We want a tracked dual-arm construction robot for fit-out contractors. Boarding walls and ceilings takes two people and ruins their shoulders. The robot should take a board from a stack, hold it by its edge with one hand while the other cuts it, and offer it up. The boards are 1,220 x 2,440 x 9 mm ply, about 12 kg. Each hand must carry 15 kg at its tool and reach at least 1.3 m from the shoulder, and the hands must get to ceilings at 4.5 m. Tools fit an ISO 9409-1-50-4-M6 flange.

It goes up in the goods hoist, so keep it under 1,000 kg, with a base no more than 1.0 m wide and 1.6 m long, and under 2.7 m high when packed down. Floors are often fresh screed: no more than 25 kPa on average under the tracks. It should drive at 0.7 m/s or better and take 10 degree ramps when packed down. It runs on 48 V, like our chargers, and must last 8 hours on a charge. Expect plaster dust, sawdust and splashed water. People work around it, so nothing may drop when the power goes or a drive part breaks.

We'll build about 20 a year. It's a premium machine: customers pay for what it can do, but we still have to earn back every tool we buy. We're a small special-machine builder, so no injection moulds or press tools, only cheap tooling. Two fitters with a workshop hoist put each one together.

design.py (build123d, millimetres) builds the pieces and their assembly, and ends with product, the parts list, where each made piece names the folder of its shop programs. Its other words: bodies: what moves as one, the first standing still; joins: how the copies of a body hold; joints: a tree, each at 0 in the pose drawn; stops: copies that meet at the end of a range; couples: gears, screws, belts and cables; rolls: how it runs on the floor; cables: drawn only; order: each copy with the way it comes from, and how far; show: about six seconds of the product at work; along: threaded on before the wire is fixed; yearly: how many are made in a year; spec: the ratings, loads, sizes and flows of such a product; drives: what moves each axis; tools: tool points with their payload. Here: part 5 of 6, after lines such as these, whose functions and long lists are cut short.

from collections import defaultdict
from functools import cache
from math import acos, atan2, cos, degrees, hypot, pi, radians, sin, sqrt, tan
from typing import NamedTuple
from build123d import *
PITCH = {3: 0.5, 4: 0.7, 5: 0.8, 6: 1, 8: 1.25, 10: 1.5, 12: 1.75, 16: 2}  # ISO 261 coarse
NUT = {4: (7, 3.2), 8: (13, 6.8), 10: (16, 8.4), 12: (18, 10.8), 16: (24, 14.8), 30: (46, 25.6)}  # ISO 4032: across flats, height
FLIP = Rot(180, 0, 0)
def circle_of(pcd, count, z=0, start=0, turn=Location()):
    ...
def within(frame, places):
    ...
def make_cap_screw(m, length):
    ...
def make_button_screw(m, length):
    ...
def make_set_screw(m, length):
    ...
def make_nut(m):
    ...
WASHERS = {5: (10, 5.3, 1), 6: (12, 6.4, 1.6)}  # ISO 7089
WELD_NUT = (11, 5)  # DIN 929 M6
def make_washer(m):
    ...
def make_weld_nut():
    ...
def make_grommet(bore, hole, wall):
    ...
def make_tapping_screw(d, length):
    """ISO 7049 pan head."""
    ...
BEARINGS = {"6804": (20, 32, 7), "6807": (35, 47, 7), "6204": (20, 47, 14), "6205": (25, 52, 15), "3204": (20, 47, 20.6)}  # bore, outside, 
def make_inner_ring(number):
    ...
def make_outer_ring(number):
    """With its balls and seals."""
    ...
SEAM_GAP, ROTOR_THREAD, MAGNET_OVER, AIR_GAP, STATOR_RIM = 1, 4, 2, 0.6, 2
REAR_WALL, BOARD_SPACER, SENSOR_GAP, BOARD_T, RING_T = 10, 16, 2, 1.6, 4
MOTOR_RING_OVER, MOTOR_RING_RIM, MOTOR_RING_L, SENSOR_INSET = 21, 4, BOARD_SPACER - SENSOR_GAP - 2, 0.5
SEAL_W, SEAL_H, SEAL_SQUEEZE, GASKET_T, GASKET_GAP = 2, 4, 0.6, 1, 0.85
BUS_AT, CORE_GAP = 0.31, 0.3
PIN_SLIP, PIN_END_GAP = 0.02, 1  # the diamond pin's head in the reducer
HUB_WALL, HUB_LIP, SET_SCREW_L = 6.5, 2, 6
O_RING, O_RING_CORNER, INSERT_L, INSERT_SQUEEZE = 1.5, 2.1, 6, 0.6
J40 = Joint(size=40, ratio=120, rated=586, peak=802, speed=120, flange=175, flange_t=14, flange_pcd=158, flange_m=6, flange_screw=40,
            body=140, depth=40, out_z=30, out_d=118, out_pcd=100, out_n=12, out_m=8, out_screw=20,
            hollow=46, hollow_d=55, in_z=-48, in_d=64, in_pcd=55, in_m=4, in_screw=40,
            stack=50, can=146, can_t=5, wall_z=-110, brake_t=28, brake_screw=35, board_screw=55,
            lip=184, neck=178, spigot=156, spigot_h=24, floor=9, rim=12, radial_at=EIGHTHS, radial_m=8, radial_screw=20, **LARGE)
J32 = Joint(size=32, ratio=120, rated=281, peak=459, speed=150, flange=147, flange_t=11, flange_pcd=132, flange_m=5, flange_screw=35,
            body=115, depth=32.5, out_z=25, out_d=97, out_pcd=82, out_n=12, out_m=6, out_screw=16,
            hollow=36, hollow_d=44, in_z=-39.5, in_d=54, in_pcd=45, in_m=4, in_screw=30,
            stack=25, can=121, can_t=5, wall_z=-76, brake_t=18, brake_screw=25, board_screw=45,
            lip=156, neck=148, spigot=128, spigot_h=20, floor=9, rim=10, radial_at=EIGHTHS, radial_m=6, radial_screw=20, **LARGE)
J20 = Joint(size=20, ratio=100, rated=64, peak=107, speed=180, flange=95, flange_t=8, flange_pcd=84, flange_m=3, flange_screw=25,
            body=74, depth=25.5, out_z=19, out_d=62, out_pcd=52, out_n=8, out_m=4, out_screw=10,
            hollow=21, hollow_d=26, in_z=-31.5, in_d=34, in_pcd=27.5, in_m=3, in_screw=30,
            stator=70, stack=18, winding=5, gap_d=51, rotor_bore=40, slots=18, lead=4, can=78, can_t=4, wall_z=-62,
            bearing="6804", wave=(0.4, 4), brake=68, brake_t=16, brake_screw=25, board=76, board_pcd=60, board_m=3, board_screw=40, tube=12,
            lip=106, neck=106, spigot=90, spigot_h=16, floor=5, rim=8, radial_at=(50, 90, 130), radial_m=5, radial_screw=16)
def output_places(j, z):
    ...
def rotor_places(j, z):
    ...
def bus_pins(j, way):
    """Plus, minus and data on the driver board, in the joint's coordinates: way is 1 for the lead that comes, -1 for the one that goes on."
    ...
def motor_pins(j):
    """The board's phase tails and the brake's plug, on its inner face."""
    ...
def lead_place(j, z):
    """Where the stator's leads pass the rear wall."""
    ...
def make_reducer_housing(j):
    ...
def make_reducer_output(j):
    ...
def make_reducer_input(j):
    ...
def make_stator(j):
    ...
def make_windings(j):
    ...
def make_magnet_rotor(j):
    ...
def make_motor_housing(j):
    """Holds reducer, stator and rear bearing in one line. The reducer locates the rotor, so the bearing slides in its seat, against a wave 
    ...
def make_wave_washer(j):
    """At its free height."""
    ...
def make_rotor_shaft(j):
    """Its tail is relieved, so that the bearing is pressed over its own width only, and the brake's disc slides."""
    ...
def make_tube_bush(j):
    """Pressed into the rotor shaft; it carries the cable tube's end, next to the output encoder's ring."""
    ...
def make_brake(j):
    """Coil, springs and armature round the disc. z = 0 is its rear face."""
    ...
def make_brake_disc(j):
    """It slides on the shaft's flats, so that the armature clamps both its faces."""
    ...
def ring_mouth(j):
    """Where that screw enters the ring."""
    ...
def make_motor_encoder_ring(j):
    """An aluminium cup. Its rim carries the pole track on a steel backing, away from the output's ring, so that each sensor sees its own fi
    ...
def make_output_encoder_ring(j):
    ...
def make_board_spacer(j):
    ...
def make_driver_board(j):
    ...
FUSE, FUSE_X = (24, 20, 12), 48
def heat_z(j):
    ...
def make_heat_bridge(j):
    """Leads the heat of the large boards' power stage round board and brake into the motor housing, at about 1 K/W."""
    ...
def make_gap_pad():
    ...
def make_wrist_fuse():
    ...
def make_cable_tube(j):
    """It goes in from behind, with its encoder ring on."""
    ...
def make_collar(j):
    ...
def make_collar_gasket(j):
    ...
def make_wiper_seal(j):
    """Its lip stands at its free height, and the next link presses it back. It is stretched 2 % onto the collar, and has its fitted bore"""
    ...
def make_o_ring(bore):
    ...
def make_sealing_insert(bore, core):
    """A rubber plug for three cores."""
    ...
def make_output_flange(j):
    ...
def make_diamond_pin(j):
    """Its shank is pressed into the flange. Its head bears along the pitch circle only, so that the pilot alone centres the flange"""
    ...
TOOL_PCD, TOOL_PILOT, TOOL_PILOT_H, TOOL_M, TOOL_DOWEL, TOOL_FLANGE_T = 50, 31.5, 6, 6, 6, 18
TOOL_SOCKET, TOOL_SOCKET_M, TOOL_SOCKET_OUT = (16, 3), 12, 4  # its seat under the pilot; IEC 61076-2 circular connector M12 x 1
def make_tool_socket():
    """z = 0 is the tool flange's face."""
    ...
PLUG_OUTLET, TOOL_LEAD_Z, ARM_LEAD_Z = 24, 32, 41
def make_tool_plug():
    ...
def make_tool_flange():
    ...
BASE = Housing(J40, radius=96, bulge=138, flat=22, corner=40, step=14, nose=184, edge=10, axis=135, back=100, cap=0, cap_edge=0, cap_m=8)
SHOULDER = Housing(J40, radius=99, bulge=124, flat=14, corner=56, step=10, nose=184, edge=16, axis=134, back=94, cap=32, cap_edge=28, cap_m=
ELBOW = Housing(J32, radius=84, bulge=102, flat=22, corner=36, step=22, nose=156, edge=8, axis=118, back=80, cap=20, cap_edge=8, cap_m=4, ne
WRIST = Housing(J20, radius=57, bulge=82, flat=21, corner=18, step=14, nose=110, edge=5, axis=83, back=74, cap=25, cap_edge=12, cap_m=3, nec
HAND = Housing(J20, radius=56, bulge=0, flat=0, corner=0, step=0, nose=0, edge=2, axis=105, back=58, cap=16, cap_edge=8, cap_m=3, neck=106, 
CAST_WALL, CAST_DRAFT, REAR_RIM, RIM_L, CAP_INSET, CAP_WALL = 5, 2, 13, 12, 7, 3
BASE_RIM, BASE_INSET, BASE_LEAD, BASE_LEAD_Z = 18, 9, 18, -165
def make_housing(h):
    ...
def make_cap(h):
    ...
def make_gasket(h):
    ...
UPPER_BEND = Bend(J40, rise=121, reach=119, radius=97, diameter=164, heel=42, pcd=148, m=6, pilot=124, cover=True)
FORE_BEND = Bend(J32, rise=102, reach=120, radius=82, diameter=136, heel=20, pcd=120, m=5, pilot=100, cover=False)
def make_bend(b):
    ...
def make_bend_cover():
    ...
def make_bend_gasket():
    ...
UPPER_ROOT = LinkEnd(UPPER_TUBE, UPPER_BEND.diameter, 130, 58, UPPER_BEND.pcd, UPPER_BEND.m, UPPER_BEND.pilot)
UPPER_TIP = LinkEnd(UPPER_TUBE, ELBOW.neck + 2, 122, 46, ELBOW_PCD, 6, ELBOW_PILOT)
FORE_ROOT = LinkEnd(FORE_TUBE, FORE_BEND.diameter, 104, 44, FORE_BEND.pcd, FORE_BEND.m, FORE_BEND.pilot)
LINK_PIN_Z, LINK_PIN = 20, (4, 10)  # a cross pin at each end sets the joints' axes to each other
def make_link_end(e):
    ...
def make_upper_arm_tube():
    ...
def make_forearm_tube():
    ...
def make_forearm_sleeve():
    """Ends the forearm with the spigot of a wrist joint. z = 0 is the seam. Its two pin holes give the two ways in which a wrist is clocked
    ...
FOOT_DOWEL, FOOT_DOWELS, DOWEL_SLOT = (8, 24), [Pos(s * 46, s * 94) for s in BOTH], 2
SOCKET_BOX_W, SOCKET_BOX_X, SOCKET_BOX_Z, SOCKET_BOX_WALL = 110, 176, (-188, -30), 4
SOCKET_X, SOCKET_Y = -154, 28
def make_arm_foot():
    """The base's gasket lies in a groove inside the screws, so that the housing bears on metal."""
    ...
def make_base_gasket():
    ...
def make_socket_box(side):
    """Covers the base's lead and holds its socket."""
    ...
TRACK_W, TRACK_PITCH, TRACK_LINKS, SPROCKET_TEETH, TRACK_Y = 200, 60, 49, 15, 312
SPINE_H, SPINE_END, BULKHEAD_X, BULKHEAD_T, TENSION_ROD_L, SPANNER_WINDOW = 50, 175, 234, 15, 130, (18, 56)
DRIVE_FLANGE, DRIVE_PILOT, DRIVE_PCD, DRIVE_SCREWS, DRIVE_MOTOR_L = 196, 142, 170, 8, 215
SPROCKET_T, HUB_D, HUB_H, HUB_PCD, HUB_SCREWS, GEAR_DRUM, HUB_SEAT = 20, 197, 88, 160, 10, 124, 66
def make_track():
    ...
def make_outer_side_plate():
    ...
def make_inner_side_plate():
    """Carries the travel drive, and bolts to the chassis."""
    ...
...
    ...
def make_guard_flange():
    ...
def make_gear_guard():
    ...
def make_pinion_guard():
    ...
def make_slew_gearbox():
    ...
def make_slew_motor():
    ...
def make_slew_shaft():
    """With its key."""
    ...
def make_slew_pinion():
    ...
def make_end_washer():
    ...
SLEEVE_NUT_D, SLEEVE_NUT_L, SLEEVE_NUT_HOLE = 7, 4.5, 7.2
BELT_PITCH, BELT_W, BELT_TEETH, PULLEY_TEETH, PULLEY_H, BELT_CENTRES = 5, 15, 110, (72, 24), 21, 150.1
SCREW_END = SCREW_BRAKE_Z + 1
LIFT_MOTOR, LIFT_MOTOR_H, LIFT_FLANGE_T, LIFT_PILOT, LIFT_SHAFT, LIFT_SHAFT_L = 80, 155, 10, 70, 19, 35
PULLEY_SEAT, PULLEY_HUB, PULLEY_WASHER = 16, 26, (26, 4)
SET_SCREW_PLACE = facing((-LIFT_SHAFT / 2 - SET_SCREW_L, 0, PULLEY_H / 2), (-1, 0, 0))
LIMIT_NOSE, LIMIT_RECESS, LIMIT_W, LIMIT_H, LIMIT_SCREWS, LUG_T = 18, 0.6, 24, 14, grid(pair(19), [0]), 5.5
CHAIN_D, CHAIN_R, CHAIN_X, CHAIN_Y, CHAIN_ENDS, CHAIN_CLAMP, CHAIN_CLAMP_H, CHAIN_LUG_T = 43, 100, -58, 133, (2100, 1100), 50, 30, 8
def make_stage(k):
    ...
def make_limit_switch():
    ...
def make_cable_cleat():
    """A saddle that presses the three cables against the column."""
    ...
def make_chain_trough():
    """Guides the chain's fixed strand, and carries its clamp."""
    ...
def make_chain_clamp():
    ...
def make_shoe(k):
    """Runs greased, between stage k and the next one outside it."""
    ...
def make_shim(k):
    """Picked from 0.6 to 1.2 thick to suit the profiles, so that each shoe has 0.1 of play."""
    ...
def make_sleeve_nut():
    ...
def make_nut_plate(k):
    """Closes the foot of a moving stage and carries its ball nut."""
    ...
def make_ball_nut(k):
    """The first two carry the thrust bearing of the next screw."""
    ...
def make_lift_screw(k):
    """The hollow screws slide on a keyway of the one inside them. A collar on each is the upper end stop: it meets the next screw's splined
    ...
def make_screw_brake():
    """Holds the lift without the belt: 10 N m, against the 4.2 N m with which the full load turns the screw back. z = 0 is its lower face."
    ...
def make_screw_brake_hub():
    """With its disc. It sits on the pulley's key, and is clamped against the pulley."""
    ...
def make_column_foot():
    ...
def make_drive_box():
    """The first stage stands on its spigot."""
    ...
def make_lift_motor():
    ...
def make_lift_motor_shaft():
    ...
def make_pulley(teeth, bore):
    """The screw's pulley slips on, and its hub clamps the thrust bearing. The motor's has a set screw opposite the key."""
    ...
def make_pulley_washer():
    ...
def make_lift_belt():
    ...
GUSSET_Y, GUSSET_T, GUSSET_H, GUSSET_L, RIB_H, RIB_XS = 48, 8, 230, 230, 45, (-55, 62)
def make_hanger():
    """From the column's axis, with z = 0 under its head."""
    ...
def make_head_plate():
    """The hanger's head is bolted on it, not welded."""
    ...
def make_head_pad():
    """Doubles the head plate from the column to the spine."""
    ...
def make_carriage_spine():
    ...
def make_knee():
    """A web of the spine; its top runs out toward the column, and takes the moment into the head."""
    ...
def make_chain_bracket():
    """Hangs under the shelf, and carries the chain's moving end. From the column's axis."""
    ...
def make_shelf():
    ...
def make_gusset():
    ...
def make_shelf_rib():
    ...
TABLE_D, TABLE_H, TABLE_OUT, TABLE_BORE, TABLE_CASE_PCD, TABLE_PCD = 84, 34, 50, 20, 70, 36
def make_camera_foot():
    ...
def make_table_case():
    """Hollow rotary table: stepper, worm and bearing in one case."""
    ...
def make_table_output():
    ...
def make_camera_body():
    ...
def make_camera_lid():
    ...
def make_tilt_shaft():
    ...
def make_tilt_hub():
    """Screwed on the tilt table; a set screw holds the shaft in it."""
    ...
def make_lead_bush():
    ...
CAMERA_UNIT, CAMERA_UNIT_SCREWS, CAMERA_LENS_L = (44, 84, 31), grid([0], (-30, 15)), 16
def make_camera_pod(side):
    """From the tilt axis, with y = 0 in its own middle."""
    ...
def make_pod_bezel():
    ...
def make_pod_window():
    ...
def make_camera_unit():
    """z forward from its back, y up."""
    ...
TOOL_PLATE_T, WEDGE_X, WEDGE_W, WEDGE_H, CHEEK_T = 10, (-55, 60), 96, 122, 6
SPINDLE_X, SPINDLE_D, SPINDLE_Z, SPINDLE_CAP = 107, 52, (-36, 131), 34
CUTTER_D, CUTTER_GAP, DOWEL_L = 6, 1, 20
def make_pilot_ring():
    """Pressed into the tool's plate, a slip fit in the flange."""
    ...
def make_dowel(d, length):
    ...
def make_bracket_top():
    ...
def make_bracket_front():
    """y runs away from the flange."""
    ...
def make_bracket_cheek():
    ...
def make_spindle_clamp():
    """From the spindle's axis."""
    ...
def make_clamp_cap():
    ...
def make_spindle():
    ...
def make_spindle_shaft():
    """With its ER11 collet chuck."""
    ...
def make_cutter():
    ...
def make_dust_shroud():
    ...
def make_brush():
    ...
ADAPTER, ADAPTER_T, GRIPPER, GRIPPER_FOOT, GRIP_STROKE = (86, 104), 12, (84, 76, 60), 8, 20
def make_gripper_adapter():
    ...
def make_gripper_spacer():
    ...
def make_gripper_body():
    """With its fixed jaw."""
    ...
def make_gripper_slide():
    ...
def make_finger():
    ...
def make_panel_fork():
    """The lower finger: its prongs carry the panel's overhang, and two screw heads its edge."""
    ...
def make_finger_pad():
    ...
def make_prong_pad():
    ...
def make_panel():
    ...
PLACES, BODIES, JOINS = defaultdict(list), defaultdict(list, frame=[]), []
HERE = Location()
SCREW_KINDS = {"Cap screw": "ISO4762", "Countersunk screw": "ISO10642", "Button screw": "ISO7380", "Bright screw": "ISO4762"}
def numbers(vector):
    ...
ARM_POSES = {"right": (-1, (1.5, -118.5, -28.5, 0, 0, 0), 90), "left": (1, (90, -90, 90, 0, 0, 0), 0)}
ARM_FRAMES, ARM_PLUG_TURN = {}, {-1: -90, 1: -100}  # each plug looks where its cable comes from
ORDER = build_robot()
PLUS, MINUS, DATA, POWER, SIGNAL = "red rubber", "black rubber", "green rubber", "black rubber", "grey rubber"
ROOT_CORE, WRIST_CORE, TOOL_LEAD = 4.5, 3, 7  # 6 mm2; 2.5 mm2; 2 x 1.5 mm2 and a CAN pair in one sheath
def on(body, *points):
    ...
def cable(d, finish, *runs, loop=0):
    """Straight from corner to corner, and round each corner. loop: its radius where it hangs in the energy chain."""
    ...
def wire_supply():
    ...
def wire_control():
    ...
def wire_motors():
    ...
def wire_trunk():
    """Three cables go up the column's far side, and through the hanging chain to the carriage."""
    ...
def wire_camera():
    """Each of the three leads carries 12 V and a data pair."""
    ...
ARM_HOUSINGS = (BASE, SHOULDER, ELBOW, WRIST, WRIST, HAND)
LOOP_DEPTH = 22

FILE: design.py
def wire_arm(hand, links, joints, bends, face):
    """Three cores run from board to board through the cable tubes, and end at the tool's socket. Behind the elbow, plus passes the wrist's fuse."""
    side = ARM_POSES[hand][0]
    for core, finish in enumerate((PLUS, MINUS, DATA)):
        pin, across = bus_pins(J40, 1)[core], side * (core - 1) * (ROOT_CORE + CORE_GAP)
        start, below = Pos(SOCKET_X, across - side * SOCKET_Y, SOCKET_BOX_Z[0] + ARM_SOCKET_IN), pin * Pos(0, 0, -LOOP_DEPTH)
        way = [start, start * Pos(0, 0, 24), *[Pos(x, across, BASE_LEAD_Z) for x in (-22 - BASE.radius, 12 - BASE.radius)], Pos(-56, across, below.position.Z), below, pin]
        cable(ROOT_CORE, finish, on("carriage", *within(joints[0], way)))
        for k, (frame, h) in enumerate(zip(joints, ARM_HOUSINGS)):
            d = ROOT_CORE if h.joint is J40 else WRIST_CORE
            pin, across = bus_pins(h.joint, -1)[core], (core - 1) * (d + CORE_GAP)
            out = [pin, pin * Pos(0, 0, -LOOP_DEPTH)]
            if h is ELBOW and finish == PLUS:
                fuse = [Pos(FUSE_X - FUSE[0] / 2, y, heat_z(J32) - FUSE[2] / 2) for y in (-7, across)]
                cable(d, finish, on(links[k], *within(frame, [*out, fuse[0] * Pos(-16, -8, 0), fuse[0]])))
                leaves = on(links[k], *within(frame, [fuse[1], Pos(0, across, fuse[1].position.Z)]))
            else:
                leaves = on(links[k], *within(frame, [*out, Pos(0, across, pin.position.Z - LOOP_DEPTH)]))
            if k == 5:
                cable(d, finish, leaves, on(links[6], face * Pos(0, across, -TOOL_PILOT_H - TOOL_SOCKET[1])))
                continue
            to, h = joints[k + 1], ARM_HOUSINGS[k + 1]
            pin, lane = bus_pins(h.joint, 1)[core], (h.joint.board / 2 + h.radius - CAST_WALL) / 2
            round_bend = [bends[k][0] * Pos(0, across, bends[k][1].rise)] if k in bends else []
            way = [Pos(-lane, -across, h.neck_z), Pos(-lane, -across, pin.position.Z - LOOP_DEPTH), pin * Pos(0, 0, -LOOP_DEPTH), pin]
            cable(d, finish, leaves, on(links[k + 1], *round_bend, *within(to, way)))
    if side < 0:
        lead = [Pos(x, 0, TOOL_LEAD_Z) for x in (PLUG_OUTLET, SPINDLE_X - SPINDLE_D / 2)]
    else:
        lead = [Pos(0, y, TOOL_LEAD_Z + z) for y, z in ((PLUG_OUTLET, 0), (80, 0), (80, 44), (GRIPPER[1] / 2, 44))]
    cable(TOOL_LEAD, POWER, on(links[6], *within(face, lead)))
    for link, frame, h in zip(links, joints, ARM_HOUSINGS):
        j = h.joint
        motor, brake = motor_pins(j)
        cable(j.lead, POWER, on(link, *within(frame, [lead_place(j, j.stack_z - j.winding), lead_place(j, j.brake_z + 4), motor])))
        cable(3, SIGNAL, on(link, frame * brake * Pos(0, 0, BOARD_SPACER), frame * brake))


for wire in (wire_supply, wire_control, wire_motors, wire_trunk, wire_camera):
    wire()
for hand, frames in ARM_FRAMES.items():
    wire_arm(hand, **frames)


# ================================================================ the pieces
RED, BLACK, GREY, WHITE, ANODISED = "#e4191c paint", "#1d1d1f paint", "#aaacac paint", "#f2f2f2 paint", "#1d1d1f anodised aluminium"
STEEL, TOUGH, ALLOY, PLATE, PROFILE, CASTING = "mild steel S235", "steel C45", "aluminium 6061-T6", "aluminium 5052-H32", "aluminium 6063-T6", "aluminium A356"
PIECES = {}


def made(material, finish, *names, folder=None, **more):
    for name in names:
        PIECES[name] = {"folder": folder or name.lower().replace(" ", "_"), "material": material, "finish": finish, **more}


def bought(sold_as, material, parts):
    """parts: each piece's finish, grams and threads."""
    for name, (finish, grams, *tapped) in parts.items():
        PIECES[name] = {"bought": sold_as, "material": material, "finish": finish, "grams": grams, **({"threads": sum(tapped, [])} if tapped else {})}


def threads(m, depth, places, male=False, pitch=None):
    return [{"male": male, "d": m, "pitch": pitch or PITCH[m], "from": numbers(at.position), "to": numbers((at * Pos(0, 0, -depth)).position)} for at in places]


made(STEEL, BLACK, "Outer side plate", "Inner side plate", "Roller ear", "Frame spine", "Frame end", "Bulkhead", "Fork guide", "Fork arm", "Fork bridge", "Cross tube", "End plate", "Post", "Post cap",
     "Drive gusset", "Floor rail", "Hanger", "Head plate", "Head pad", "Carriage spine", "Knee", "Shelf", "Gusset", "Shelf rib", "Chain bracket")
made(TOUGH, "blackened steel", "Roller", "Roller axle", "Idler axle", "Sprocket", "Slew pinion")
made(STEEL, "zinc steel", "End washer", "Pulley washer", "Idler spacer")
made(STEEL, GREY, "Side wall", "Front wall", "Tower hood", "Rear wall", "Upper door", "Lower door", "Cabinet foot", "Hatch frame")
made(PLATE, "aluminium", "Backplate")
made(PLATE, GREY, "Side hatch")
made(PLATE, BLACK, "Guard flange", "Gear guard", "Pinion guard", "Chain trough", "Bracket top", "Bracket front", "Bracket cheek")
made(ALLOY, ANODISED, "Idler", "Top roller")
made(ALLOY, BLACK, "Hub cap", "Floor", "Deck", "Pedestal", "Disc", "Belt cover", "Column foot", "Drive box", "Arm foot", "Spindle clamp", "Clamp cap", "Gripper adapter", "Finger", "Panel fork")
made(ALLOY, "#59607a paint", "Pedestal seat")
made(PROFILE, ANODISED, *[f"Column stage {k}" for k in (1, 2, 3, 4)])
made(ALLOY, "aluminium", "Nut plate 1", "Nut plate 2", "Nut plate 3", "Pilot ring", "Tilt hub", "Heat bridge 40", "Heat bridge 32")
made("stainless steel 304", "stainless steel", "Tilt shaft", "Cable tube 40", "Cable tube 32", "Cable tube 20", "Shim 1", "Shim 2", "Shim 3")
made("acetal (POM)", "black plastic", "Shoe 1", "Shoe 2", "Shoe 3")
made("PA12", WHITE, "Camera foot", "Camera body", "Camera lid", "Right camera pod", "Left camera pod")
made("acrylic", "black plastic", "Pod bezel")
made("acrylic", "clear", "Pod window")
made("PETG", "clear", "Dust shroud")
made(CASTING, BLACK, "Base housing", "Hand housing", "Upper bend", "Fore bend")
made(CASTING, RED, "Shoulder housing", "Elbow housing")
made("PA12", RED, "Shoulder cap", "Elbow cap", "Bend cover")
made("PA12", BLACK, "Hand cap", "Right socket box", "Left socket box", "Cable cleat")
made("rubber EPDM", "black rubber", "Base gasket", "Shoulder gasket", "Elbow gasket", "Wrist gasket", "Hand gasket", "Bend gasket", "Collar gasket 40", "Collar gasket 32", "Collar gasket 20", "Finger pad", "Prong pad")
made(ALLOY, RED, "Upper arm root", "Upper arm tube", "Upper arm tip", "Forearm root", "Forearm tube", "Forearm sleeve", "Tool flange")
made(ALLOY, RED, "Red collar 32", folder="collar_32")
made("FR4", "green", "Driver board large", "Driver board small")
for colour, paint in (("Red", RED), ("Black", BLACK)):
    made(CASTING, paint, f"{colour} wrist housing", folder="wrist_housing")
    made("PA12", paint, f"{colour} wrist cap", folder="wrist_cap")
    for size in (40, 20):
        made(ALLOY, paint, f"{colour} collar {size}", folder=f"collar_{size}")

for j, reducer, motor, rating, holds, brake in ((J40, (5236, 1540, 660), (1097, 370, 683), "8.2 N m, wound for 2400 rpm", 10, 1100), (J32, (3060, 900, 400), (549, 370, 367), "4.3 N m, wound for 3000 rpm", 5, 620),
                                                (J20, (938, 276, 120), (161, 110, 112), "1.25 N m, wound for 3000 rpm", 1.5, 260)):
    made(ALLOY, "aluminium", f"Motor housing {j.size}", f"Output flange {j.size}")
    made("aluminium 7075-T6", "aluminium", f"Rotor shaft {j.size}")
    bought(f"strain wave reducer, high-torque hollow unit {j.size} with crossed roller bearing, {j.ratio} to 1, {j.peak} N m peak, bore {j.hollow}", "alloy steel",
           {f"Reducer housing {j.size}": ("grey steel", reducer[0]), f"Reducer output {j.size}": ("bright steel", reducer[1], threads(j.out_m, 1.5 * j.out_m, output_places(j, j.out_z))),
            f"Reducer input {j.size}": ("bright steel", reducer[2], threads(j.in_m, ROTOR_THREAD + 0.8, rotor_places(j, j.in_z)))})
    bought(f"frameless torque motor {j.stator} x {j.stack}, bore {j.rotor_bore}, {rating} at 48 V", "laminated silicon steel",
           {f"Stator {j.size}": ("steel", motor[0]), f"Windings {j.size}": ("copper", motor[1]), f"Magnet rotor {j.size}": ("nickel", motor[2])})
    bought(f"axial lip seal that stretches onto {j.neck - 2 * SEAL_W}, {SEAL_H} high when fitted", "rubber NBR", {f"Wiper seal {j.size}": ("black rubber", j.size / 8)})
    bought(f"spring-applied brake {holds} N m, 24 V, hub {j.shaft} with two flats, {j.brake} x {j.brake_t}", "steel", {f"Brake {j.size}": ("blackened steel", brake), f"Brake disc {j.size}": ("grey steel", brake / 10)})
for pilot in (UPPER_ROOT.pilot, UPPER_TIP.pilot, FORE_ROOT.pilot, J20.spigot):
    PIECES[f"O-ring {pilot}"] = {"bought": f"ORING {pilot}x{O_RING}"}
bought(f"sealing insert for an {BASE_LEAD} hole, three cores of {ROOT_CORE}", "rubber NBR", {"Base lead insert": ("black rubber", 1.6)})
bought("keyed circular socket M12, sealed, 48 V 16 A with data pair, to press in", "brass", {"Tool socket": ("nickel", 9, threads(TOOL_SOCKET_M, 8, [Pos(0, 0, TOOL_SOCKET_OUT)], True, 1))})
bought("keyed angled plug M12, sealed, 48 V 16 A with data pair", "PA6-GF30", {"Tool plug": ("black plastic", 18, threads(TOOL_SOCKET_M, 7, [Pos(0, 0, -3) * FLIP], pitch=1))})
bought("keyed angled hybrid plug, sealed, 48 V 60 A with data pair", "PA6-GF30", {"Arm plug": ("black plastic", 55, threads(ARM_SOCKET_M, 12, [Pos(0, 0, 12) * FLIP], pitch=1))})
bought("self-adhesive thermal gap pad 14 x 48 x 3, 6 W/mK", "acrylic rubber", {"Gap pad": ("grey rubber", 6)})
bought("blade fuse 15 A 58 V DC in its holder", "PA6-GF30", {"Wrist fuse": ("black plastic", 10)})
for j, rear in ((J40, "large"), (J20, "small")):
    bought(f"magnetic encoder ring {j.motor_ring} with {16 if j is J40 else 12} pole pairs on its face, on a hub of bore {j.shaft} with M4 set screw hole, for the motor", "aluminium",
           {f"Motor encoder ring {rear}": ("dark grey plastic", 50 if j is J40 else 34, threads(4, MOTOR_RING_OVER / 2, [ring_mouth(j)]))})
    bought(f"sintered bronze bush {j.tube} x {j.bush[0]} x {j.bush[1]}", "bronze", {f"Tube bush {rear}": ("bronze", 18 if j is J40 else 3.5)})
    bought(f"wave spring washer for a bearing of {BEARINGS[j.bearing][1]}, {j.wave[0]} thick, {j.wave[1]} waves", "spring steel", {f"Wave washer {rear}": ("blackened steel", 1.4 if j is J40 else 0.7)})
    PIECES[f"Wave washer {rear}"]["flexible"] = True
    bought(f"magnetic encoder ring {j.output_ring:g} x {j.tube} x {RING_T}, diametric, absolute", "neodymium magnet", {f"Output encoder ring {rear}": ("nickel", 16 if j is J40 else 7)})
    bought(f"diamond locating pin {j.pin[0]}, hardened, shank {j.floor} and head {j.pin[1] - PIN_END_GAP} long", "alloy steel", {f"Diamond pin {rear}": ("bright steel", 3.5 if j is J40 else 0.8)})
    bought(f"spacer sleeve {j.board_m}.2 x {2 * j.board_m} x {BOARD_SPACER}", "aluminium", {f"Board spacer {rear}": ("aluminium", j.board_m / 3)})

for number in ("6804", "6204", "6205"):
    PIECES.update({f"{ring} ring {number}": {"bought": f"BEARING {number}"} for ring in ("Inner", "Outer")})
bought("ball bearing 6807, 35 x 47 x 7", "bearing steel", {"Inner ring 6807": ("bright steel", 10), "Outer ring 6807": ("bright steel", 19)})
bought("double-row angular ball bearing 3204, 20 x 47 x 20.6", "bearing steel", {"Inner ring 3204": ("bright steel", 50), "Outer ring 3204": ("bright steel", 110)})
for name in PLACES:
    kind, _, size = name.rpartition(" ")
    if kind in SCREW_KINDS:
        PIECES[name] = {"bought": f"{SCREW_KINDS[kind]} {size}", "finish": "zinc steel" if kind == "Bright screw" or name in ("Countersunk screw M12x30", "Button screw M5x20") else "blackened steel"}
PIECES.update({f"Nut M{m}": {"bought": f"ISO4032 M{m}"} for m in (4, 8, 10, 12, 16)} | {f"Washer M{m}": {"bought": f"ISO7089 M{m}"} for m in WASHERS})
PIECES.update({"Tension rod": {"bought": f"ROD M16x{TENSION_ROD_L}"}, "Tapping screw": {"bought": "TAPPING 4.2x16"}, "Bezel screw": {"bought": "TAPPING 2.9x13", "finish": "blackened steel"},
               "Dowel": {"bought": f"ISO2338 {TOOL_DOWEL}x{DOWEL_L}"}, "Set screw": {"bought": f"ISO4026 M4x{SET_SCREW_L}"},
               "Small dowel": {"bought": "ISO2338 {}x{}".format(*LINK_PIN)}, "Foot dowel": {"bought": "ISO2338 {}x{}".format(*FOOT_DOWEL)}})

bought("hexagon weld nut M6, DIN 929", "steel", {"Weld nut": ("steel", 3, threads(6, WELD_NUT[1], [FLIP]))})
bought("support washer 20 x 28 x 2, DIN 988", "steel", {"Support washer": ("steel", 5)})
bought("countersunk sleeve nut M5 x 4.5", "steel", {"Sleeve nut": ("zinc steel", 1, threads(5, SLEEVE_NUT_L, [HERE]))})
bought("socket cap screw M30 x 100", "steel", {"Lifting bolt": ("zinc steel", 840, threads(30, LIFTING_BOLT_L, [HERE], True, 3.5))})
bought("hexagon nut M30", "steel", {"Nut M30": ("zinc steel", 220, threads(30, NUT[30][1], [FLIP], pitch=3.5))})

bought(f"rubber track {TRACK_W} x {TRACK_PITCH} x {TRACK_LINKS} with steel cords and guide horns, endless belt", "rubber NR", {"Track": ("black rubber", 24000)})
bought("track drive: servo motor 48 V 2 kW, 9.5 N m, with brake and encoder, planetary gearbox 50 to 1", "steel",
       {"Travel motor": (BLACK, 15000, threads(10, 15, circle_of(DRIVE_PCD, DRIVE_SCREWS, 0, 22.5, FLIP))), "Travel hub": (BLACK, 7000, threads(10, 17, circle_of(HUB_PCD, HUB_SCREWS, DRIVE_FACE)))})
bought("lithium iron phosphate battery module 48 V 5 kWh, 150 A, with fuse, protection board, thermistors and charge port", "steel", {"Battery": ("dark grey paint", 46000)})
bought("fan with brushless motor, 120 x 25, 24 V 4 W", "PBT-GF30", {"Fan frame": ("dark grey plastic", 100), "Fan wheel": ("black plastic", 70)})
bought("lidar 360 degrees with inertial unit, 12 V 7 W", "aluminium", {"Lidar": ("dark grey paint", 270, threads(4, 9, [at * FLIP for at in LIDAR_SCREWS]))})
for name, sold_as, finish, grams in (
        ("Computer", "fanless robot computer with wireless and satellite receiver, 12 V 60 W", "aluminium", 1900), ("Arm controller", "six-axis motion controller with two-channel 48 V 60 A branch switch, soft start, clamp and discharge", "dark grey paint", 800),
        ("Network switch", "industrial Ethernet switch, 24 V 5 W", "blue paint", 400), ("Servo drive", "servo drive 48 V 60 A, 120 A peak, with 24 V logic, brake output and safe torque off", "black paint", 900),
        ("Brake chopper", "brake chopper 58 V with its resistor, 300 W, 5 kW peak", "aluminium", 900),
        ("Safety controller", "two-channel safety controller with radio stop, encoder input and brake output, 24 V", "yellow plastic", 550), ("Converter 24 V", "DC converter 48 V to 24 V 480 W", "aluminium", 700),
        ("Converter 12 V", "DC converter 24 V to 12 V 150 W", "aluminium", 400), ("Main fuse", "fuse 200 A 80 V DC in its covered holder", "black plastic", 250),
        ("Control fuse", "fuse 15 A 80 V DC in its covered holder", "black plastic", 60),
        ("Contactor", "DC contactor 250 A with mirror contact, coil 24 V", "black plastic", 480), ("Precharge module", "precharge relay 24 V with its resistor, 22 ohm 50 W, in a finned case", "aluminium", 200),
        ("Busbar block", "covered two-pole distribution block 250 A with branch fuses", "dark grey plastic", 700),
        ("Trunk terminal", "covered terminal block 48 V 100 A with data couplers", "dark grey plastic", 180),
        ("Tilt sensor", "two-axis tilt sensor with two channels, 24 V", "black plastic", 120)):
    bought(sold_as, "aluminium", {name: (finish, grams)})
for name, sold_as, finish, grams, thread in (("Stop button", "emergency stop button 22 mm, twist release, two break contacts, 24 V 3 A", "red plastic", 56, 22),
                                             ("Isolator", "battery isolator switch 48 V 250 A", "red plastic", 180, 22), ("Charge inlet", "charge socket 48 V 50 A with cap", "black plastic", 120, 39.5),
                                             ("Arm socket", "keyed hybrid panel socket, sealed, with potted leads, 48 V 60 A with data pair", "black plastic", 25, 22)):
    bought(sold_as, "PA6-GF30", {name: (finish, grams, threads(thread, 12, [HERE], True, 1.5)), f"{name} nut": ("black plastic", 5, threads(thread, 6, [FLIP], pitch=1.5))})
PIECES["Arm socket"]["threads"] += threads(ARM_SOCKET_M, 6, [Pos(0, 0, ARM_SOCKET_OUT)], True, 1)
bought("hexagon standoff M6 x 45, male and female", "steel", {"Door post": ("zinc steel", 27, threads(6, 8, [HERE], True), threads(6, 14, [Pos(0, 0, DOOR_DEPTH - DOOR_T)]))})
bought("rubber grommet 30 x 40 x 10", "rubber EPDM", {"Grommet": ("black rubber", 10)})
bought("rubber grommet 11 x 16 x 8", "rubber EPDM", {"Lead grommet": ("black rubber", 2)})
bought(f"end clamp for a round energy chain, {CHAIN_D} across, radius {CHAIN_R}", "PA6-GF30", {"Chain clamp": ("black plastic", 45)})
bought(f"inductive limit switch 24 V, flush nose {LIMIT_NOSE}, range 8 on any metal, with two lugs", "PBT-GF30", {"Limit switch": ("black plastic", 25)})
bought("spacer sleeve 5.3 x 12 x 32", "aluminium", {"Gripper spacer": ("aluminium", 8)})
bought("rubber grommet 108 x 120 x 15", "rubber EPDM", {"Deck grommet": ("black rubber", 55)})
bought("rubber grommet 11 x 16 x 10", "rubber EPDM", {"Router grommet": ("black rubber", 2.5)})
bought("lead bush 10 x 12 x 4", "rubber EPDM", {"Lead bush": ("black rubber", 0.2)})
bought("spacer sleeve 5.3 x 10 x 12", "aluminium", {"Backplate spacer": ("aluminium", 2)})
bought("sealed four-point slewing ring bearing 290 with centring spigot, outer gear of 90 teeth, module 4", "alloy steel",
       {"Slew outer ring": ("grey steel", 10500, threads(12, 28, ring_places(OUTER_PCD, 0, FLIP))), "Slew inner ring": ("grey steel", 12000, threads(12, 28, ring_places(INNER_PCD, DISC_Z - RING_Z)))})
bought("servo gearmotor 48 V 1 kW, 3.2 N m, with brake and absolute encoder, planetary gearbox 50 to 1", "steel",
       {"Slew gearbox": ("#59607a paint", 9000, threads(10, 20, [at * FLIP for at in GEARBOX_SCREWS])), "Slew motor": (BLACK, 9500),
        "Slew shaft": ("bright steel", 1100, threads(12, 28, [Pos(0, 0, RING_Z - DISC_TOP + 0.5) * FLIP]))})
bought("telescopic ball screw, three stages 22, 34 and 46 x 4, with splines, thrust bearings and stop collars", "bearing steel",
       {"Lift screw 1": ("bright steel", 2400, threads(6, 16, [Pos(0, 0, SCREW_END) * FLIP])), "Lift screw 2": ("bright steel", 2500), "Lift screw 3": ("bright steel", 3200),
        "Ball nut 1": ("grey steel", 500), "Ball nut 2": ("grey steel", 780), "Ball nut 3": ("grey steel", 1100)})
bought("servo motor 48 V 1 kW, 3.2 N m, 80 flange, with brake and absolute encoder", "aluminium", {"Lift motor": (BLACK, 3500), "Lift motor shaft": ("bright steel", 180)})
bought("spring-applied brake 10 N m, 24 V, with encoder, bore 16 with keyway", "steel", {"Screw brake": ("blackened steel", 1200), "Screw brake hub": ("grey steel", 220)})
bought("timing pulley HTD 5M, 72 teeth, bore 16 with keyway", "aluminium", {"Screw pulley": ("aluminium", 560)})
bought("timing pulley HTD 5M, 24 teeth, bore 19 with keyway and M4 set screw hole", "steel", {"Motor pulley": ("steel", 125, threads(4, SET_SCREW_L, [SET_SCREW_PLACE]))})
bought(f"timing belt round-tooth 5 mm, {BELT_W} wide, endless, {BELT_TEETH * BELT_PITCH} long, {BELT_TEETH} teeth", "rubber", {"Lift belt": ("black rubber", 29)})
bought("hollow rotary table actuator: stepper motor 12 V with driver, self-locking worm gear 50 to 1, home sensor, bore 20", "aluminium",
       {"Table case": ("black paint", 380, threads(4, 9, circle_of(TABLE_CASE_PCD, 4, 0, 45, FLIP))), "Table output": ("bright steel", 120, threads(4, 9, circle_of(TABLE_PCD, 4, TABLE_H + 2, 45)))})
bought("depth and colour camera module 1280 x 960 with projector, 12 V 6 W", "aluminium", {"Camera unit": ("light grey paint", 150, threads(4, 9, [at * FLIP for at in CAMERA_UNIT_SCREWS]))})
bought("brushless router spindle motor 52 mm, 48 V 500 W, with driver and ER11 collet", "aluminium", {"Spindle": (RED, 1010), "Spindle shaft": ("bright steel", 85)})
bought("straight router cutter 6 mm, carbide", "carbide", {"Cutter": ("bright steel", 11)})
bought("ring brush for an 84 mm dust shoe", "PA6", {"Brush": ("light grey plastic", 20)})
bought("electric clamp gripper actuator, 48 V, 20 mm stroke, 2000 N, self-locking", "aluminium",
       {"Gripper body": ("black paint", 1150), "Gripper slide": ("blackened steel", 330)})
bought("plywood panel 1220 x 2440 x 9", "plywood", {"Panel": ("#7b5a41 paint", 12000)})
PIECES["Panel"]["prop"] = True


if __name__ == "__main__":
    assembly = Compound(children=[
        *[at * make_cross_tube() for at in PLACES["Cross tube"]],  # Cross tube
        *[at * make_end_plate() for at in PLACES["End plate"]],  # End plate
        *[at * make_post() for at in PLACES["Post"]],  # Post
        *[at * make_post_cap() for at in PLACES["Post cap"]],  # Post cap
        *[at * make_floor_rail() for at in PLACES["Floor rail"]],  # Floor rail
        *[at * make_inner_side_plate() for at in PLACES["Inner side plate"]],  # Inner side plate
        *[at * make_frame_spine() for at in PLACES["Frame spine"]],  # Frame spine
        *[at * make_frame_end() for at in PLACES["Frame end"]],  # Frame end
        *[at * make_drive_gusset() for at in PLACES["Drive gusset"]],  # Drive gusset
        *[at * make_bulkhead() for at in PLACES["Bulkhead"]],  # Bulkhead
        *[at * make_fork_guide() for at in PLACES["Fork guide"]],  # Fork guide
        *[at * make_outer_side_plate() for at in PLACES["Outer side plate"]],  # Outer side plate
        *[at * make_roller_ear() for at in PLACES["Roller ear"]],  # Roller ear
        *[at * make_idler() for at in PLACES["Idler"]],  # Idler
        *[at * make_idler_axle() for at in PLACES["Idler axle"]],  # Idler axle
        *[at * make_inner_ring("6205") for at in PLACES["Inner ring 6205"]],  # Inner ring 6205
        *[at * make_outer_ring("6205") for at in PLACES["Outer ring 6205"]],  # Outer ring 6205
        *[at * make_idler_spacer() for at in PLACES["Idler spacer"]],  # Idler spacer
        *[at * make_fork_bridge() for at in PLACES["Fork bridge"]],  # Fork bridge
        *[at * make_fork_arm() for at in PLACES["Fork arm"]],  # Fork arm
        *[at * make_threaded_rod() for at in PLACES["Tension rod"]],  # Tension rod
        *[at * make_nut(16) for at in PLACES["Nut M16"]],  # Nut M16
        *[at * make_roller() for at in PLACES["Roller"]],  # Roller
        *[at * make_roller_axle() for at in PLACES["Roller axle"]],  # Roller axle
        *[at * make_inner_ring("6204") for at in PLACES["Inner ring 6204"]],  # Inner ring 6204
        *[at * make_outer_ring("6204") for at in PLACES["Outer ring 6204"]],  # Outer ring 6204
        *[at * make_support_washer() for at in PLACES["Support washer"]],  # Support washer
        *[at * make_roller() for at in PLACES["Top roller"]],  # Top roller
        *[at * make_travel_motor() for at in PLACES["Travel motor"]],  # Travel motor
        *[at * make_travel_hub() for at in PLACES["Travel hub"]],  # Travel hub
        *[at * make_sprocket() for at in PLACES["Sprocket"]],  # Sprocket
        *[at * make_hub_cap() for at in PLACES["Hub cap"]],  # Hub cap
        *[at * make_track() for at in PLACES["Track"]],  # Track
        *[at * make_floor() for at in PLACES["Floor"]],  # Floor
        *[at * make_grommet(30, FLOOR_LEAD, FLOOR_T) for at in PLACES["Grommet"]],  # Grommet
        *[at * make_nut(8) for at in PLACES["Nut M8"]],  # Nut M8
        *[at * make_battery() for at in PLACES["Battery"]],  # Battery
        *[at * make_front_wall() for at in PLACES["Front wall"]],  # Front wall
        *[at * make_side_wall() for at in PLACES["Side wall"]],  # Side wall
        *[at * make_hatch_frame() for at in PLACES["Hatch frame"]],  # Hatch frame
        *[at * make_cabinet_foot() for at in PLACES["Cabinet foot"]],  # Cabinet foot
        *[at * make_tower_hood() for at in PLACES["Tower hood"]],  # Tower hood
        *[at * make_rear_wall() for at in PLACES["Rear wall"]],  # Rear wall
        *[at * make_weld_nut() for at in PLACES["Weld nut"]],  # Weld nut
        *[at * make_lidar() for at in PLACES["Lidar"]],  # Lidar
        *[at * make_backplate() for at in PLACES["Backplate"]],  # Backplate
        *[at * make_unit(UNITS["Computer"]) for at in PLACES["Computer"]],  # Computer
        *[at * make_unit(UNITS["Arm controller"]) for at in PLACES["Arm controller"]],  # Arm controller
        *[at * make_unit(UNITS["Network switch"]) for at in PLACES["Network switch"]],  # Network switch
        *[at * make_unit(UNITS["Servo drive"]) for at in PLACES["Servo drive"]],  # Servo drive
        *[at * make_unit(UNITS["Brake chopper"]) for at in PLACES["Brake chopper"]],  # Brake chopper
        *[at * make_unit(UNITS["Safety controller"]) for at in PLACES["Safety controller"]],  # Safety controller
        *[at * make_unit(UNITS["Converter 24 V"]) for at in PLACES["Converter 24 V"]],  # Converter 24 V
        *[at * make_unit(UNITS["Converter 12 V"]) for at in PLACES["Converter 12 V"]],  # Converter 12 V
        *[at * make_unit(UNITS["Main fuse"]) for at in PLACES["Main fuse"]],  # Main fuse
        *[at * make_unit(UNITS["Control fuse"]) for at in PLACES["Control fuse"]],  # Control fuse
        *[at * make_unit(UNITS["Contactor"]) for at in PLACES["Contactor"]],  # Contactor
        *[at * make_unit(UNITS["Precharge module"]) for at in PLACES["Precharge module"]],  # Precharge module
        *[at * make_unit(UNITS["Busbar block"]) for at in PLACES["Busbar block"]],  # Busbar block
        *[at * make_unit(UNITS["Trunk terminal"]) for at in PLACES["Trunk terminal"]],  # Trunk terminal
        *[at * make_unit(UNITS["Tilt sensor"]) for at in PLACES["Tilt sensor"]],  # Tilt sensor
        *[at * make_backplate_spacer() for at in PLACES["Backplate spacer"]],  # Backplate spacer
        *[at * make_door_post() for at in PLACES["Door post"]],  # Door post
        *[at * make_upper_door() for at in PLACES["Upper door"]],  # Upper door
        *[at * make_stop_button() for at in PLACES["Stop button"]],  # Stop button
        *[at * make_panel_nut(22) for at in PLACES["Stop button nut"]],  # Stop button nut
        *[at * make_lower_door() for at in PLACES["Lower door"]],  # Lower door
        *[at * make_isolator() for at in PLACES["Isolator"]],  # Isolator
        *[at * make_panel_nut(22) for at in PLACES["Isolator nut"]],  # Isolator nut
        *[at * make_charge_inlet() for at in PLACES["Charge inlet"]],  # Charge inlet
        *[at * make_panel_nut(39.5) for at in PLACES["Charge inlet nut"]],  # Charge inlet nut
        *[at * make_side_hatch() for at in PLACES["Side hatch"]],  # Side hatch
        *[at * make_fan_frame() for at in PLACES["Fan frame"]],  # Fan frame
        *[at * make_fan_wheel() for at in PLACES["Fan wheel"]],  # Fan wheel
        *[at * make_nut(4) for at in PLACES["Nut M4"]],  # Nut M4
        *[at * make_deck() for at in PLACES["Deck"]],  # Deck
        *[at * make_grommet(108, TRUNK_HOLE, DECK_T) for at in PLACES["Deck grommet"]],  # Deck grommet
        *[at * make_pedestal_seat() for at in PLACES["Pedestal seat"]],  # Pedestal seat
        *[at * make_pedestal() for at in PLACES["Pedestal"]],  # Pedestal
        *[at * make_slew_outer_ring() for at in PLACES["Slew outer ring"]],  # Slew outer ring
        *[at * make_slew_inner_ring() for at in PLACES["Slew inner ring"]],  # Slew inner ring
        *[at * make_disc() for at in PLACES["Disc"]],  # Disc
        *[at * make_grommet(11, LEAD_HOLE, GUSSET_T) for at in PLACES["Lead grommet"]],  # Lead grommet
        *[at * make_slew_gearbox() for at in PLACES["Slew gearbox"]],  # Slew gearbox
        *[at * make_slew_motor() for at in PLACES["Slew motor"]],  # Slew motor
        *[at * make_slew_shaft() for at in PLACES["Slew shaft"]],  # Slew shaft
        *[at * make_slew_pinion() for at in PLACES["Slew pinion"]],  # Slew pinion
        *[at * make_end_washer() for at in PLACES["End washer"]],  # End washer
        *[at * make_guard_flange() for at in PLACES["Guard flange"]],  # Guard flange
        *[at * make_gear_guard() for at in PLACES["Gear guard"]],  # Gear guard
        *[at * make_pinion_guard() for at in PLACES["Pinion guard"]],  # Pinion guard
        *[at * make_belt_cover() for at in PLACES["Belt cover"]],  # Belt cover
        *[at * make_screw_brake() for at in PLACES["Screw brake"]],  # Screw brake
        *[at * make_screw_brake_hub() for at in PLACES["Screw brake hub"]],  # Screw brake hub
        *[at * make_cap_screw(30, LIFTING_BOLT_L) for at in PLACES["Lifting bolt"]],  # Lifting bolt
        *[at * make_nut(30) for at in PLACES["Nut M30"]],  # Nut M30
        *[at * make_lift_screw(1) for at in PLACES["Lift screw 1"]],  # Lift screw 1
        *[at * make_ball_nut(1) for at in PLACES["Ball nut 1"]],  # Ball nut 1
        *[at * make_lift_screw(2) for at in PLACES["Lift screw 2"]],  # Lift screw 2
        *[at * make_ball_nut(2) for at in PLACES["Ball nut 2"]],  # Ball nut 2
        *[at * make_lift_screw(3) for at in PLACES["Lift screw 3"]],  # Lift screw 3
        *[at * make_ball_nut(3) for at in PLACES["Ball nut 3"]],  # Ball nut 3
        *[at * make_stage(3) for at in PLACES["Column stage 4"]],  # Column stage 4
        *[at * make_nut_plate(3) for at in PLACES["Nut plate 3"]],  # Nut plate 3
        *[at * make_shim(3) for at in PLACES["Shim 3"]],  # Shim 3
        *[at * make_shoe(3) for at in PLACES["Shoe 3"]],  # Shoe 3
        *[at * make_stage(2) for at in PLACES["Column stage 3"]],  # Column stage 3
        *[at * make_nut_plate(2) for at in PLACES["Nut plate 2"]],  # Nut plate 2
        *[at * make_shim(2) for at in PLACES["Shim 2"]],  # Shim 2
        *[at * make_shoe(2) for at in PLACES["Shoe 2"]],  # Shoe 2
        *[at * make_sleeve_nut() for at in PLACES["Sleeve nut"]],  # Sleeve nut
        *[at * make_stage(1) for at in PLACES["Column stage 2"]],  # Column stage 2
        *[at * make_nut_plate(1) for at in PLACES["Nut plate 1"]],  # Nut plate 1
        *[at * make_shim(1) for at in PLACES["Shim 1"]],  # Shim 1
        *[at * make_shoe(1) for at in PLACES["Shoe 1"]],  # Shoe 1
        *[at * make_stage(0) for at in PLACES["Column stage 1"]],  # Column stage 1
        *[at * make_drive_box() for at in PLACES["Drive box"]],  # Drive box
        *[at * make_inner_ring("3204") for at in PLACES["Inner ring 3204"]],  # Inner ring 3204
        *[at * make_outer_ring("3204") for at in PLACES["Outer ring 3204"]],  # Outer ring 3204
        *[at * make_lift_motor() for at in PLACES["Lift motor"]],  # Lift motor
        *[at * make_lift_motor_shaft() for at in PLACES["Lift motor shaft"]],  # Lift motor shaft
        *[at * make_pulley(PULLEY_TEETH[1], LIFT_SHAFT) for at in PLACES["Motor pulley"]],  # Motor pulley
        *[at * make_set_screw(4, SET_SCREW_L) for at in PLACES["Set screw"]],  # Set screw
        *[at * make_washer(5) for at in PLACES["Washer M5"]],  # Washer M5
        *[at * make_pulley(PULLEY_TEETH[0], PULLEY_SEAT) for at in PLACES["Screw pulley"]],  # Screw pulley
        *[at * make_pulley_washer() for at in PLACES["Pulley washer"]],  # Pulley washer
        *[at * make_lift_belt() for at in PLACES["Lift belt"]],  # Lift belt
        *[at * make_column_foot() for at in PLACES["Column foot"]],  # Column foot
        *[at * make_cable_cleat() for at in PLACES["Cable cleat"]],  # Cable cleat
        *[at * make_limit_switch() for at in PLACES["Limit switch"]],  # Limit switch
        *[at * make_chain_trough() for at in PLACES["Chain trough"]],  # Chain trough
        *[at * make_chain_clamp() for at in PLACES["Chain clamp"]],  # Chain clamp
        *[at * make_hanger() for at in PLACES["Hanger"]],  # Hanger
        *[at * make_head_plate() for at in PLACES["Head plate"]],  # Head plate
        *[at * make_head_pad() for at in PLACES["Head pad"]],  # Head pad
        *[at * make_nut(10) for at in PLACES["Nut M10"]],  # Nut M10
        *[at * make_carriage_spine() for at in PLACES["Carriage spine"]],  # Carriage spine
        *[at * make_knee() for at in PLACES["Knee"]],  # Knee
        *[at * make_shelf() for at in PLACES["Shelf"]],  # Shelf
        *[at * make_gusset() for at in PLACES["Gusset"]],  # Gusset
        *[at * make_shelf_rib() for at in PLACES["Shelf rib"]],  # Shelf rib
        *[at * make_chain_bracket() for at in PLACES["Chain bracket"]],  # Chain bracket
        *[at * make_camera_foot() for at in PLACES["Camera foot"]],  # Camera foot
        *[at * make_table_case() for at in PLACES["Table case"]],  # Table case
        *[at * make_table_output() for at in PLACES["Table output"]],  # Table output
        *[at * make_washer(6) for at in PLACES["Washer M6"]],  # Washer M6
        *[at * make_camera_body() for at in PLACES["Camera body"]],  # Camera body
        *[at * make_inner_ring("6804") for at in PLACES["Inner ring 6804"]],  # Inner ring 6804
        *[at * make_outer_ring("6804") for at in PLACES["Outer ring 6804"]],  # Outer ring 6804
        *[at * make_tilt_shaft() for at in PLACES["Tilt shaft"]],  # Tilt shaft
        *[at * make_tilt_hub() for at in PLACES["Tilt hub"]],  # Tilt hub
        *[at * make_lead_bush() for at in PLACES["Lead bush"]],  # Lead bush
        *[at * make_camera_pod(-1) for at in PLACES["Right camera pod"]],  # Right camera pod
        *[at * make_camera_unit() for at in PLACES["Camera unit"]],  # Camera unit
        *[at * make_pod_bezel() for at in PLACES["Pod bezel"]],  # Pod bezel
        *[at * make_pod_window() for at in PLACES["Pod window"]],  # Pod window
        *[at * make_tapping_screw(2.9, 13) for at in PLACES["Bezel screw"]],  # Bezel screw
        *[at * make_camera_pod(1) for at in PLACES["Left camera pod"]],  # Left camera pod
        *[at * make_camera_lid() for at in PLACES["Camera lid"]],  # Camera lid
        *[at * make_tapping_screw(4.2, 16) for at in PLACES["Tapping screw"]],  # Tapping screw
        *[at * make_reducer_housing(J40) for at in PLACES["Reducer housing 40"]],  # Reducer housing 40
        *[at * make_reducer_output(J40) for at in PLACES["Reducer output 40"]],  # Reducer output 40
        *[at * make_reducer_input(J40) for at in PLACES["Reducer input 40"]],  # Reducer input 40
        *[at * make_rotor_shaft(J40) for at in PLACES["Rotor shaft 40"]],  # Rotor shaft 40
        *[at * make_magnet_rotor(J40) for at in PLACES["Magnet rotor 40"]],  # Magnet rotor 40
        *[at * make_motor_housing(J40) for at in PLACES["Motor housing 40"]],  # Motor housing 40
        *[at * make_inner_ring("6807") for at in PLACES["Inner ring 6807"]],  # Inner ring 6807
        *[at * make_outer_ring("6807") for at in PLACES["Outer ring 6807"]],  # Outer ring 6807
        *[at * make_stator(J40) for at in PLACES["Stator 40"]],  # Stator 40
        *[at * make_windings(J40) for at in PLACES["Windings 40"]],  # Windings 40
        *[at * make_brake(J40) for at in PLACES["Brake 40"]],  # Brake 40
        *[at * make_brake_disc(J40) for at in PLACES["Brake disc 40"]],  # Brake disc 40
        *[at * make_motor_encoder_ring(J40) for at in PLACES["Motor encoder ring large"]],  # Motor encoder ring large
        *[at * make_tube_bush(J40) for at in PLACES["Tube bush large"]],  # Tube bush large
        *[at * make_wave_washer(J40) for at in PLACES["Wave washer large"]],  # Wave washer large
        *[at * make_heat_bridge(J40) for at in PLACES["Heat bridge 40"]],  # Heat bridge 40
        *[at * make_heat_bridge(J32) for at in PLACES["Heat bridge 32"]],  # Heat bridge 32
        *[at * make_gap_pad() for at in PLACES["Gap pad"]],  # Gap pad
        *[at * make_wrist_fuse() for at in PLACES["Wrist fuse"]],  # Wrist fuse
        *[at * make_housing(BASE) for at in PLACES["Base housing"]],  # Base housing
        *[at * make_sealing_insert(BASE_LEAD, ROOT_CORE) for at in PLACES["Base lead insert"]],  # Base lead insert
        *[at * make_collar_gasket(J40) for at in PLACES["Collar gasket 40"]],  # Collar gasket 40
        *[at * make_collar(J40) for at in PLACES["Black collar 40"]],  # Black collar 40
        *[at * make_wiper_seal(J40) for at in PLACES["Wiper seal 40"]],  # Wiper seal 40
        *[at * make_output_flange(J40) for at in PLACES["Output flange 40"]],  # Output flange 40
        *[at * make_cable_tube(J40) for at in PLACES["Cable tube 40"]],  # Cable tube 40
        *[at * make_output_encoder_ring(J40) for at in PLACES["Output encoder ring large"]],  # Output encoder ring large
        *[at * make_board_spacer(J40) for at in PLACES["Board spacer large"]],  # Board spacer large
        *[at * make_driver_board(J40) for at in PLACES["Driver board large"]],  # Driver board large
        *[at * make_base_gasket() for at in PLACES["Base gasket"]],  # Base gasket
        *[at * make_arm_foot() for at in PLACES["Arm foot"]],  # Arm foot
        *[at * make_socket_box(-1) for at in PLACES["Right socket box"]],  # Right socket box
        *[at * make_arm_socket() for at in PLACES["Arm socket"]],  # Arm socket
        *[at * make_arm_plug() for at in PLACES["Arm plug"]],  # Arm plug
        *[at * make_panel_nut(22) for at in PLACES["Arm socket nut"]],  # Arm socket nut
        *[at * make_nut(12) for at in PLACES["Nut M12"]],  # Nut M12
        *[at * make_housing(SHOULDER) for at in PLACES["Shoulder housing"]],  # Shoulder housing
        *[at * make_collar(J40) for at in PLACES["Red collar 40"]],  # Red collar 40
        *[at * make_gasket(SHOULDER) for at in PLACES["Shoulder gasket"]],  # Shoulder gasket
        *[at * make_cap(SHOULDER) for at in PLACES["Shoulder cap"]],  # Shoulder cap
        *[at * make_bend(UPPER_BEND) for at in PLACES["Upper bend"]],  # Upper bend
        *[at * make_bend_gasket() for at in PLACES["Bend gasket"]],  # Bend gasket
        *[at * make_bend_cover() for at in PLACES["Bend cover"]],  # Bend cover
        *[at * make_upper_arm_tube() for at in PLACES["Upper arm tube"]],  # Upper arm tube
        *[at * make_link_end(UPPER_ROOT) for at in PLACES["Upper arm root"]],  # Upper arm root
        *[at * make_link_end(UPPER_TIP) for at in PLACES["Upper arm tip"]],  # Upper arm tip
        *[at * make_o_ring(124) for at in PLACES["O-ring 124"]],  # O-ring 124
        *[at * make_o_ring(116) for at in PLACES["O-ring 116"]],  # O-ring 116

        *[at * make_reducer_housing(J32) for at in PLACES["Reducer housing 32"]],  # Reducer housing 32
        *[at * make_reducer_output(J32) for at in PLACES["Reducer output 32"]],  # Reducer output 32
        *[at * make_reducer_input(J32) for at in PLACES["Reducer input 32"]],  # Reducer input 32
        *[at * make_rotor_shaft(J32) for at in PLACES["Rotor shaft 32"]],  # Rotor shaft 32
        *[at * make_magnet_rotor(J32) for at in PLACES["Magnet rotor 32"]],  # Magnet rotor 32
        *[at * make_motor_housing(J32) for at in PLACES["Motor housing 32"]],  # Motor housing 32
        *[at * make_stator(J32) for at in PLACES["Stator 32"]],  # Stator 32
        *[at * make_windings(J32) for at in PLACES["Windings 32"]],  # Windings 32
        *[at * make_brake(J32) for at in PLACES["Brake 32"]],  # Brake 32
        *[at * make_brake_disc(J32) for at in PLACES["Brake disc 32"]],  # Brake disc 32
        *[at * make_housing(ELBOW) for at in PLACES["Elbow housing"]],  # Elbow housing
        *[at * make_collar_gasket(J32) for at in PLACES["Collar gasket 32"]],  # Collar gasket 32
        *[at * make_collar(J32) for at in PLACES["Red collar 32"]],  # Red collar 32
        *[at * make_wiper_seal(J32) for at in PLACES["Wiper seal 32"]],  # Wiper seal 32
        *[at * make_output_flange(J32) for at in PLACES["Output flange 32"]],  # Output flange 32
        *[at * make_cable_tube(J32) for at in PLACES["Cable tube 32"]],  # Cable tube 32
        *[at * make_gasket(ELBOW) for at in PLACES["Elbow gasket"]],  # Elbow gasket
        *[at * make_cap(ELBOW) for at in PLACES["Elbow cap"]],  # Elbow cap
        *[at * make_bend(FORE_BEND) for at in PLACES["Fore bend"]],  # Fore bend
        *[at * make_forearm_tube() for at in PLACES["Forearm tube"]],  # Forearm tube
        *[at * make_link_end(FORE_ROOT) for at in PLACES["Forearm root"]],  # Forearm root
        *[at * make_forearm_sleeve() for at in PLACES["Forearm sleeve"]],  # Forearm sleeve
        *[at * make_o_ring(100) for at in PLACES["O-ring 100"]],  # O-ring 100
        *[at * make_o_ring(90) for at in PLACES["O-ring 90"]],  # O-ring 90
        *[at * make_reducer_housing(J20) for at in PLACES["Reducer housing 20"]],  # Reducer housing 20
        *[at * make_reducer_output(J20) for at in PLACES["Reducer output 20"]],  # Reducer output 20
        *[at * make_reducer_input(J20) for at in PLACES["Reducer input 20"]],  # Reducer input 20
        *[at * make_rotor_shaft(J20) for at in PLACES["Rotor shaft 20"]],  # Rotor shaft 20
        *[at * make_magnet_rotor(J20) for at in PLACES["Magnet rotor 20"]],  # Magnet rotor 20
        *[at * make_motor_housing(J20) for at in PLACES["Motor housing 20"]],  # Motor housing 20
        *[at * make_stator(J20) for at in PLACES["Stator 20"]],  # Stator 20
        *[at * make_windings(J20) for at in PLACES["Windings 20"]],  # Windings 20
        *[at * make_brake(J20) for at in PLACES["Brake 20"]],  # Brake 20
        *[at * make_brake_disc(J20) for at in PLACES["Brake disc 20"]],  # Brake disc 20
        *[at * make_motor_encoder_ring(J20) for at in PLACES["Motor encoder ring small"]],  # Motor encoder ring small
        *[at * make_tube_bush(J20) for at in PLACES["Tube bush small"]],  # Tube bush small
        *[at * make_wave_washer(J20) for at in PLACES["Wave washer small"]],  # Wave washer small
        *[at * make_housing(WRIST) for at in PLACES["Red wrist housing"]],  # Red wrist housing
        *[at * make_collar_gasket(J20) for at in PLACES["Collar gasket 20"]],  # Collar gasket 20
        *[at * make_collar(J20) for at in PLACES["Red collar 20"]],  # Red collar 20
        *[at * make_wiper_seal(J20) for at in PLACES["Wiper seal 20"]],  # Wiper seal 20
        *[at * make_output_flange(J20) for at in PLACES["Output flange 20"]],  # Output flange 20
        *[at * make_cable_tube(J20) for at in PLACES["Cable tube 20"]],  # Cable tube 20
        *[at * make_output_encoder_ring(J20) for at in PLACES["Output encoder ring small"]],  # Output encoder ring small
        *[at * make_board_spacer(J20) for at in PLACES["Board spacer small"]],  # Board spacer small
        *[at * make_driver_board(J20) for at in PLACES["Driver board small"]],  # Driver board small
        *[at * make_gasket(WRIST) for at in PLACES["Wrist gasket"]],  # Wrist gasket
        *[at * make_cap(WRIST) for at in PLACES["Red wrist cap"]],  # Red wrist cap
        *[at * make_housing(WRIST) for at in PLACES["Black wrist housing"]],  # Black wrist housing
        *[at * make_collar(J20) for at in PLACES["Black collar 20"]],  # Black collar 20
        *[at * make_cap(WRIST) for at in PLACES["Black wrist cap"]],  # Black wrist cap
        *[at * make_housing(HAND) for at in PLACES["Hand housing"]],  # Hand housing
        *[at * make_tool_flange() for at in PLACES["Tool flange"]],  # Tool flange
        *[at * make_tool_socket() for at in PLACES["Tool socket"]],  # Tool socket
        *[at * make_tool_plug() for at in PLACES["Tool plug"]],  # Tool plug
        *[at * make_gasket(HAND) for at in PLACES["Hand gasket"]],  # Hand gasket
        *[at * make_cap(HAND) for at in PLACES["Hand cap"]],  # Hand cap
        *[at * make_dowel(TOOL_DOWEL, DOWEL_L) for at in PLACES["Dowel"]],  # Dowel
        *[at * make_dowel(*LINK_PIN) for at in PLACES["Small dowel"]],  # Small dowel
        *[at * make_diamond_pin(J40) for at in PLACES["Diamond pin large"]],  # Diamond pin large
        *[at * make_diamond_pin(J20) for at in PLACES["Diamond pin small"]],  # Diamond pin small
        *[at * make_dowel(*FOOT_DOWEL) for at in PLACES["Foot dowel"]],  # Foot dowel
        *[at * make_socket_box(1) for at in PLACES["Left socket box"]],  # Left socket box
        *[at * make_bracket_top() for at in PLACES["Bracket top"]],  # Bracket top
        *[at * make_bracket_front() for at in PLACES["Bracket front"]],  # Bracket front
        *[at * make_bracket_cheek() for at in PLACES["Bracket cheek"]],  # Bracket cheek
        *[at * make_pilot_ring() for at in PLACES["Pilot ring"]],  # Pilot ring
        *[at * make_grommet(11, LEAD_HOLE, TOOL_PLATE_T) for at in PLACES["Router grommet"]],  # Router grommet
        *[at * make_spindle_clamp() for at in PLACES["Spindle clamp"]],  # Spindle clamp
        *[at * make_spindle() for at in PLACES["Spindle"]],  # Spindle
        *[at * make_spindle_shaft() for at in PLACES["Spindle shaft"]],  # Spindle shaft
        *[at * make_clamp_cap() for at in PLACES["Clamp cap"]],  # Clamp cap
        *[at * make_cutter() for at in PLACES["Cutter"]],  # Cutter
        *[at * make_dust_shroud() for at in PLACES["Dust shroud"]],  # Dust shroud
        *[at * make_brush() for at in PLACES["Brush"]],  # Brush
        *[at * make_gripper_adapter() for at in PLACES["Gripper adapter"]],  # Gripper adapter
        *[at * make_gripper_spacer() for at in PLACES["Gripper spacer"]],  # Gripper spacer
        *[at * make_gripper_body() for at in PLACES["Gripper body"]],  # Gripper body
        *[at * make_gripper_slide() for at in PLACES["Gripper slide"]],  # Gripper slide
        *[at * make_panel_fork() for at in PLACES["Panel fork"]],  # Panel fork
        *[at * make_finger_pad() for at in PLACES["Finger pad"]],  # Finger pad
        *[at * make_prong_pad() for at in PLACES["Prong pad"]],  # Prong pad
        *[at * make_finger() for at in PLACES["Finger"]],  # Finger
        *[at * make_panel() for at in PLACES["Panel"]],  # Panel
        *[at * make_cap_screw(6, 45) for at in PLACES["Bright screw M6x45"]],  # Bright screw M6x45
        *[at * make_cap_screw(10, 20) for at in PLACES["Bright screw M10x20"]],  # Bright screw M10x20
        *[at * make_cap_screw(10, 30) for at in PLACES["Bright screw M10x30"]],  # Bright screw M10x30
        *[at * make_cap_screw(10, 40) for at in PLACES["Bright screw M10x40"]],  # Bright screw M10x40
        *[at * make_cap_screw(12, 40) for at in PLACES["Bright screw M12x40"]],  # Bright screw M12x40
        *[at * make_button_screw(5, 20) for at in PLACES["Button screw M5x20"]],  # Button screw M5x20
        *[at * make_button_screw(6, 12) for at in PLACES["Button screw M6x12"]],  # Button screw M6x12
        *[at * make_button_screw(6, 16) for at in PLACES["Button screw M6x16"]],  # Button screw M6x16
        *[at * make_button_screw(10, 25) for at in PLACES["Button screw M10x25"]],  # Button screw M10x25
        *[at * make_cap_screw(3, 10) for at in PLACES["Cap screw M3x10"]],  # Cap screw M3x10
        *[at * make_cap_screw(3, 25) for at in PLACES["Cap screw M3x25"]],  # Cap screw M3x25
        *[at * make_cap_screw(3, 30) for at in PLACES["Cap screw M3x30"]],  # Cap screw M3x30
        *[at * make_cap_screw(3, 40) for at in PLACES["Cap screw M3x40"]],  # Cap screw M3x40
        *[at * make_cap_screw(4, 10) for at in PLACES["Cap screw M4x10"]],  # Cap screw M4x10
        *[at * make_cap_screw(4, 12) for at in PLACES["Cap screw M4x12"]],  # Cap screw M4x12
        *[at * make_cap_screw(4, 16) for at in PLACES["Cap screw M4x16"]],  # Cap screw M4x16
        *[at * make_cap_screw(4, 25) for at in PLACES["Cap screw M4x25"]],  # Cap screw M4x25
        *[at * make_cap_screw(4, 30) for at in PLACES["Cap screw M4x30"]],  # Cap screw M4x30
        *[at * make_cap_screw(4, 35) for at in PLACES["Cap screw M4x35"]],  # Cap screw M4x35
        *[at * make_cap_screw(4, 40) for at in PLACES["Cap screw M4x40"]],  # Cap screw M4x40
        *[at * make_cap_screw(4, 45) for at in PLACES["Cap screw M4x45"]],  # Cap screw M4x45
        *[at * make_cap_screw(4, 50) for at in PLACES["Cap screw M4x50"]],  # Cap screw M4x50
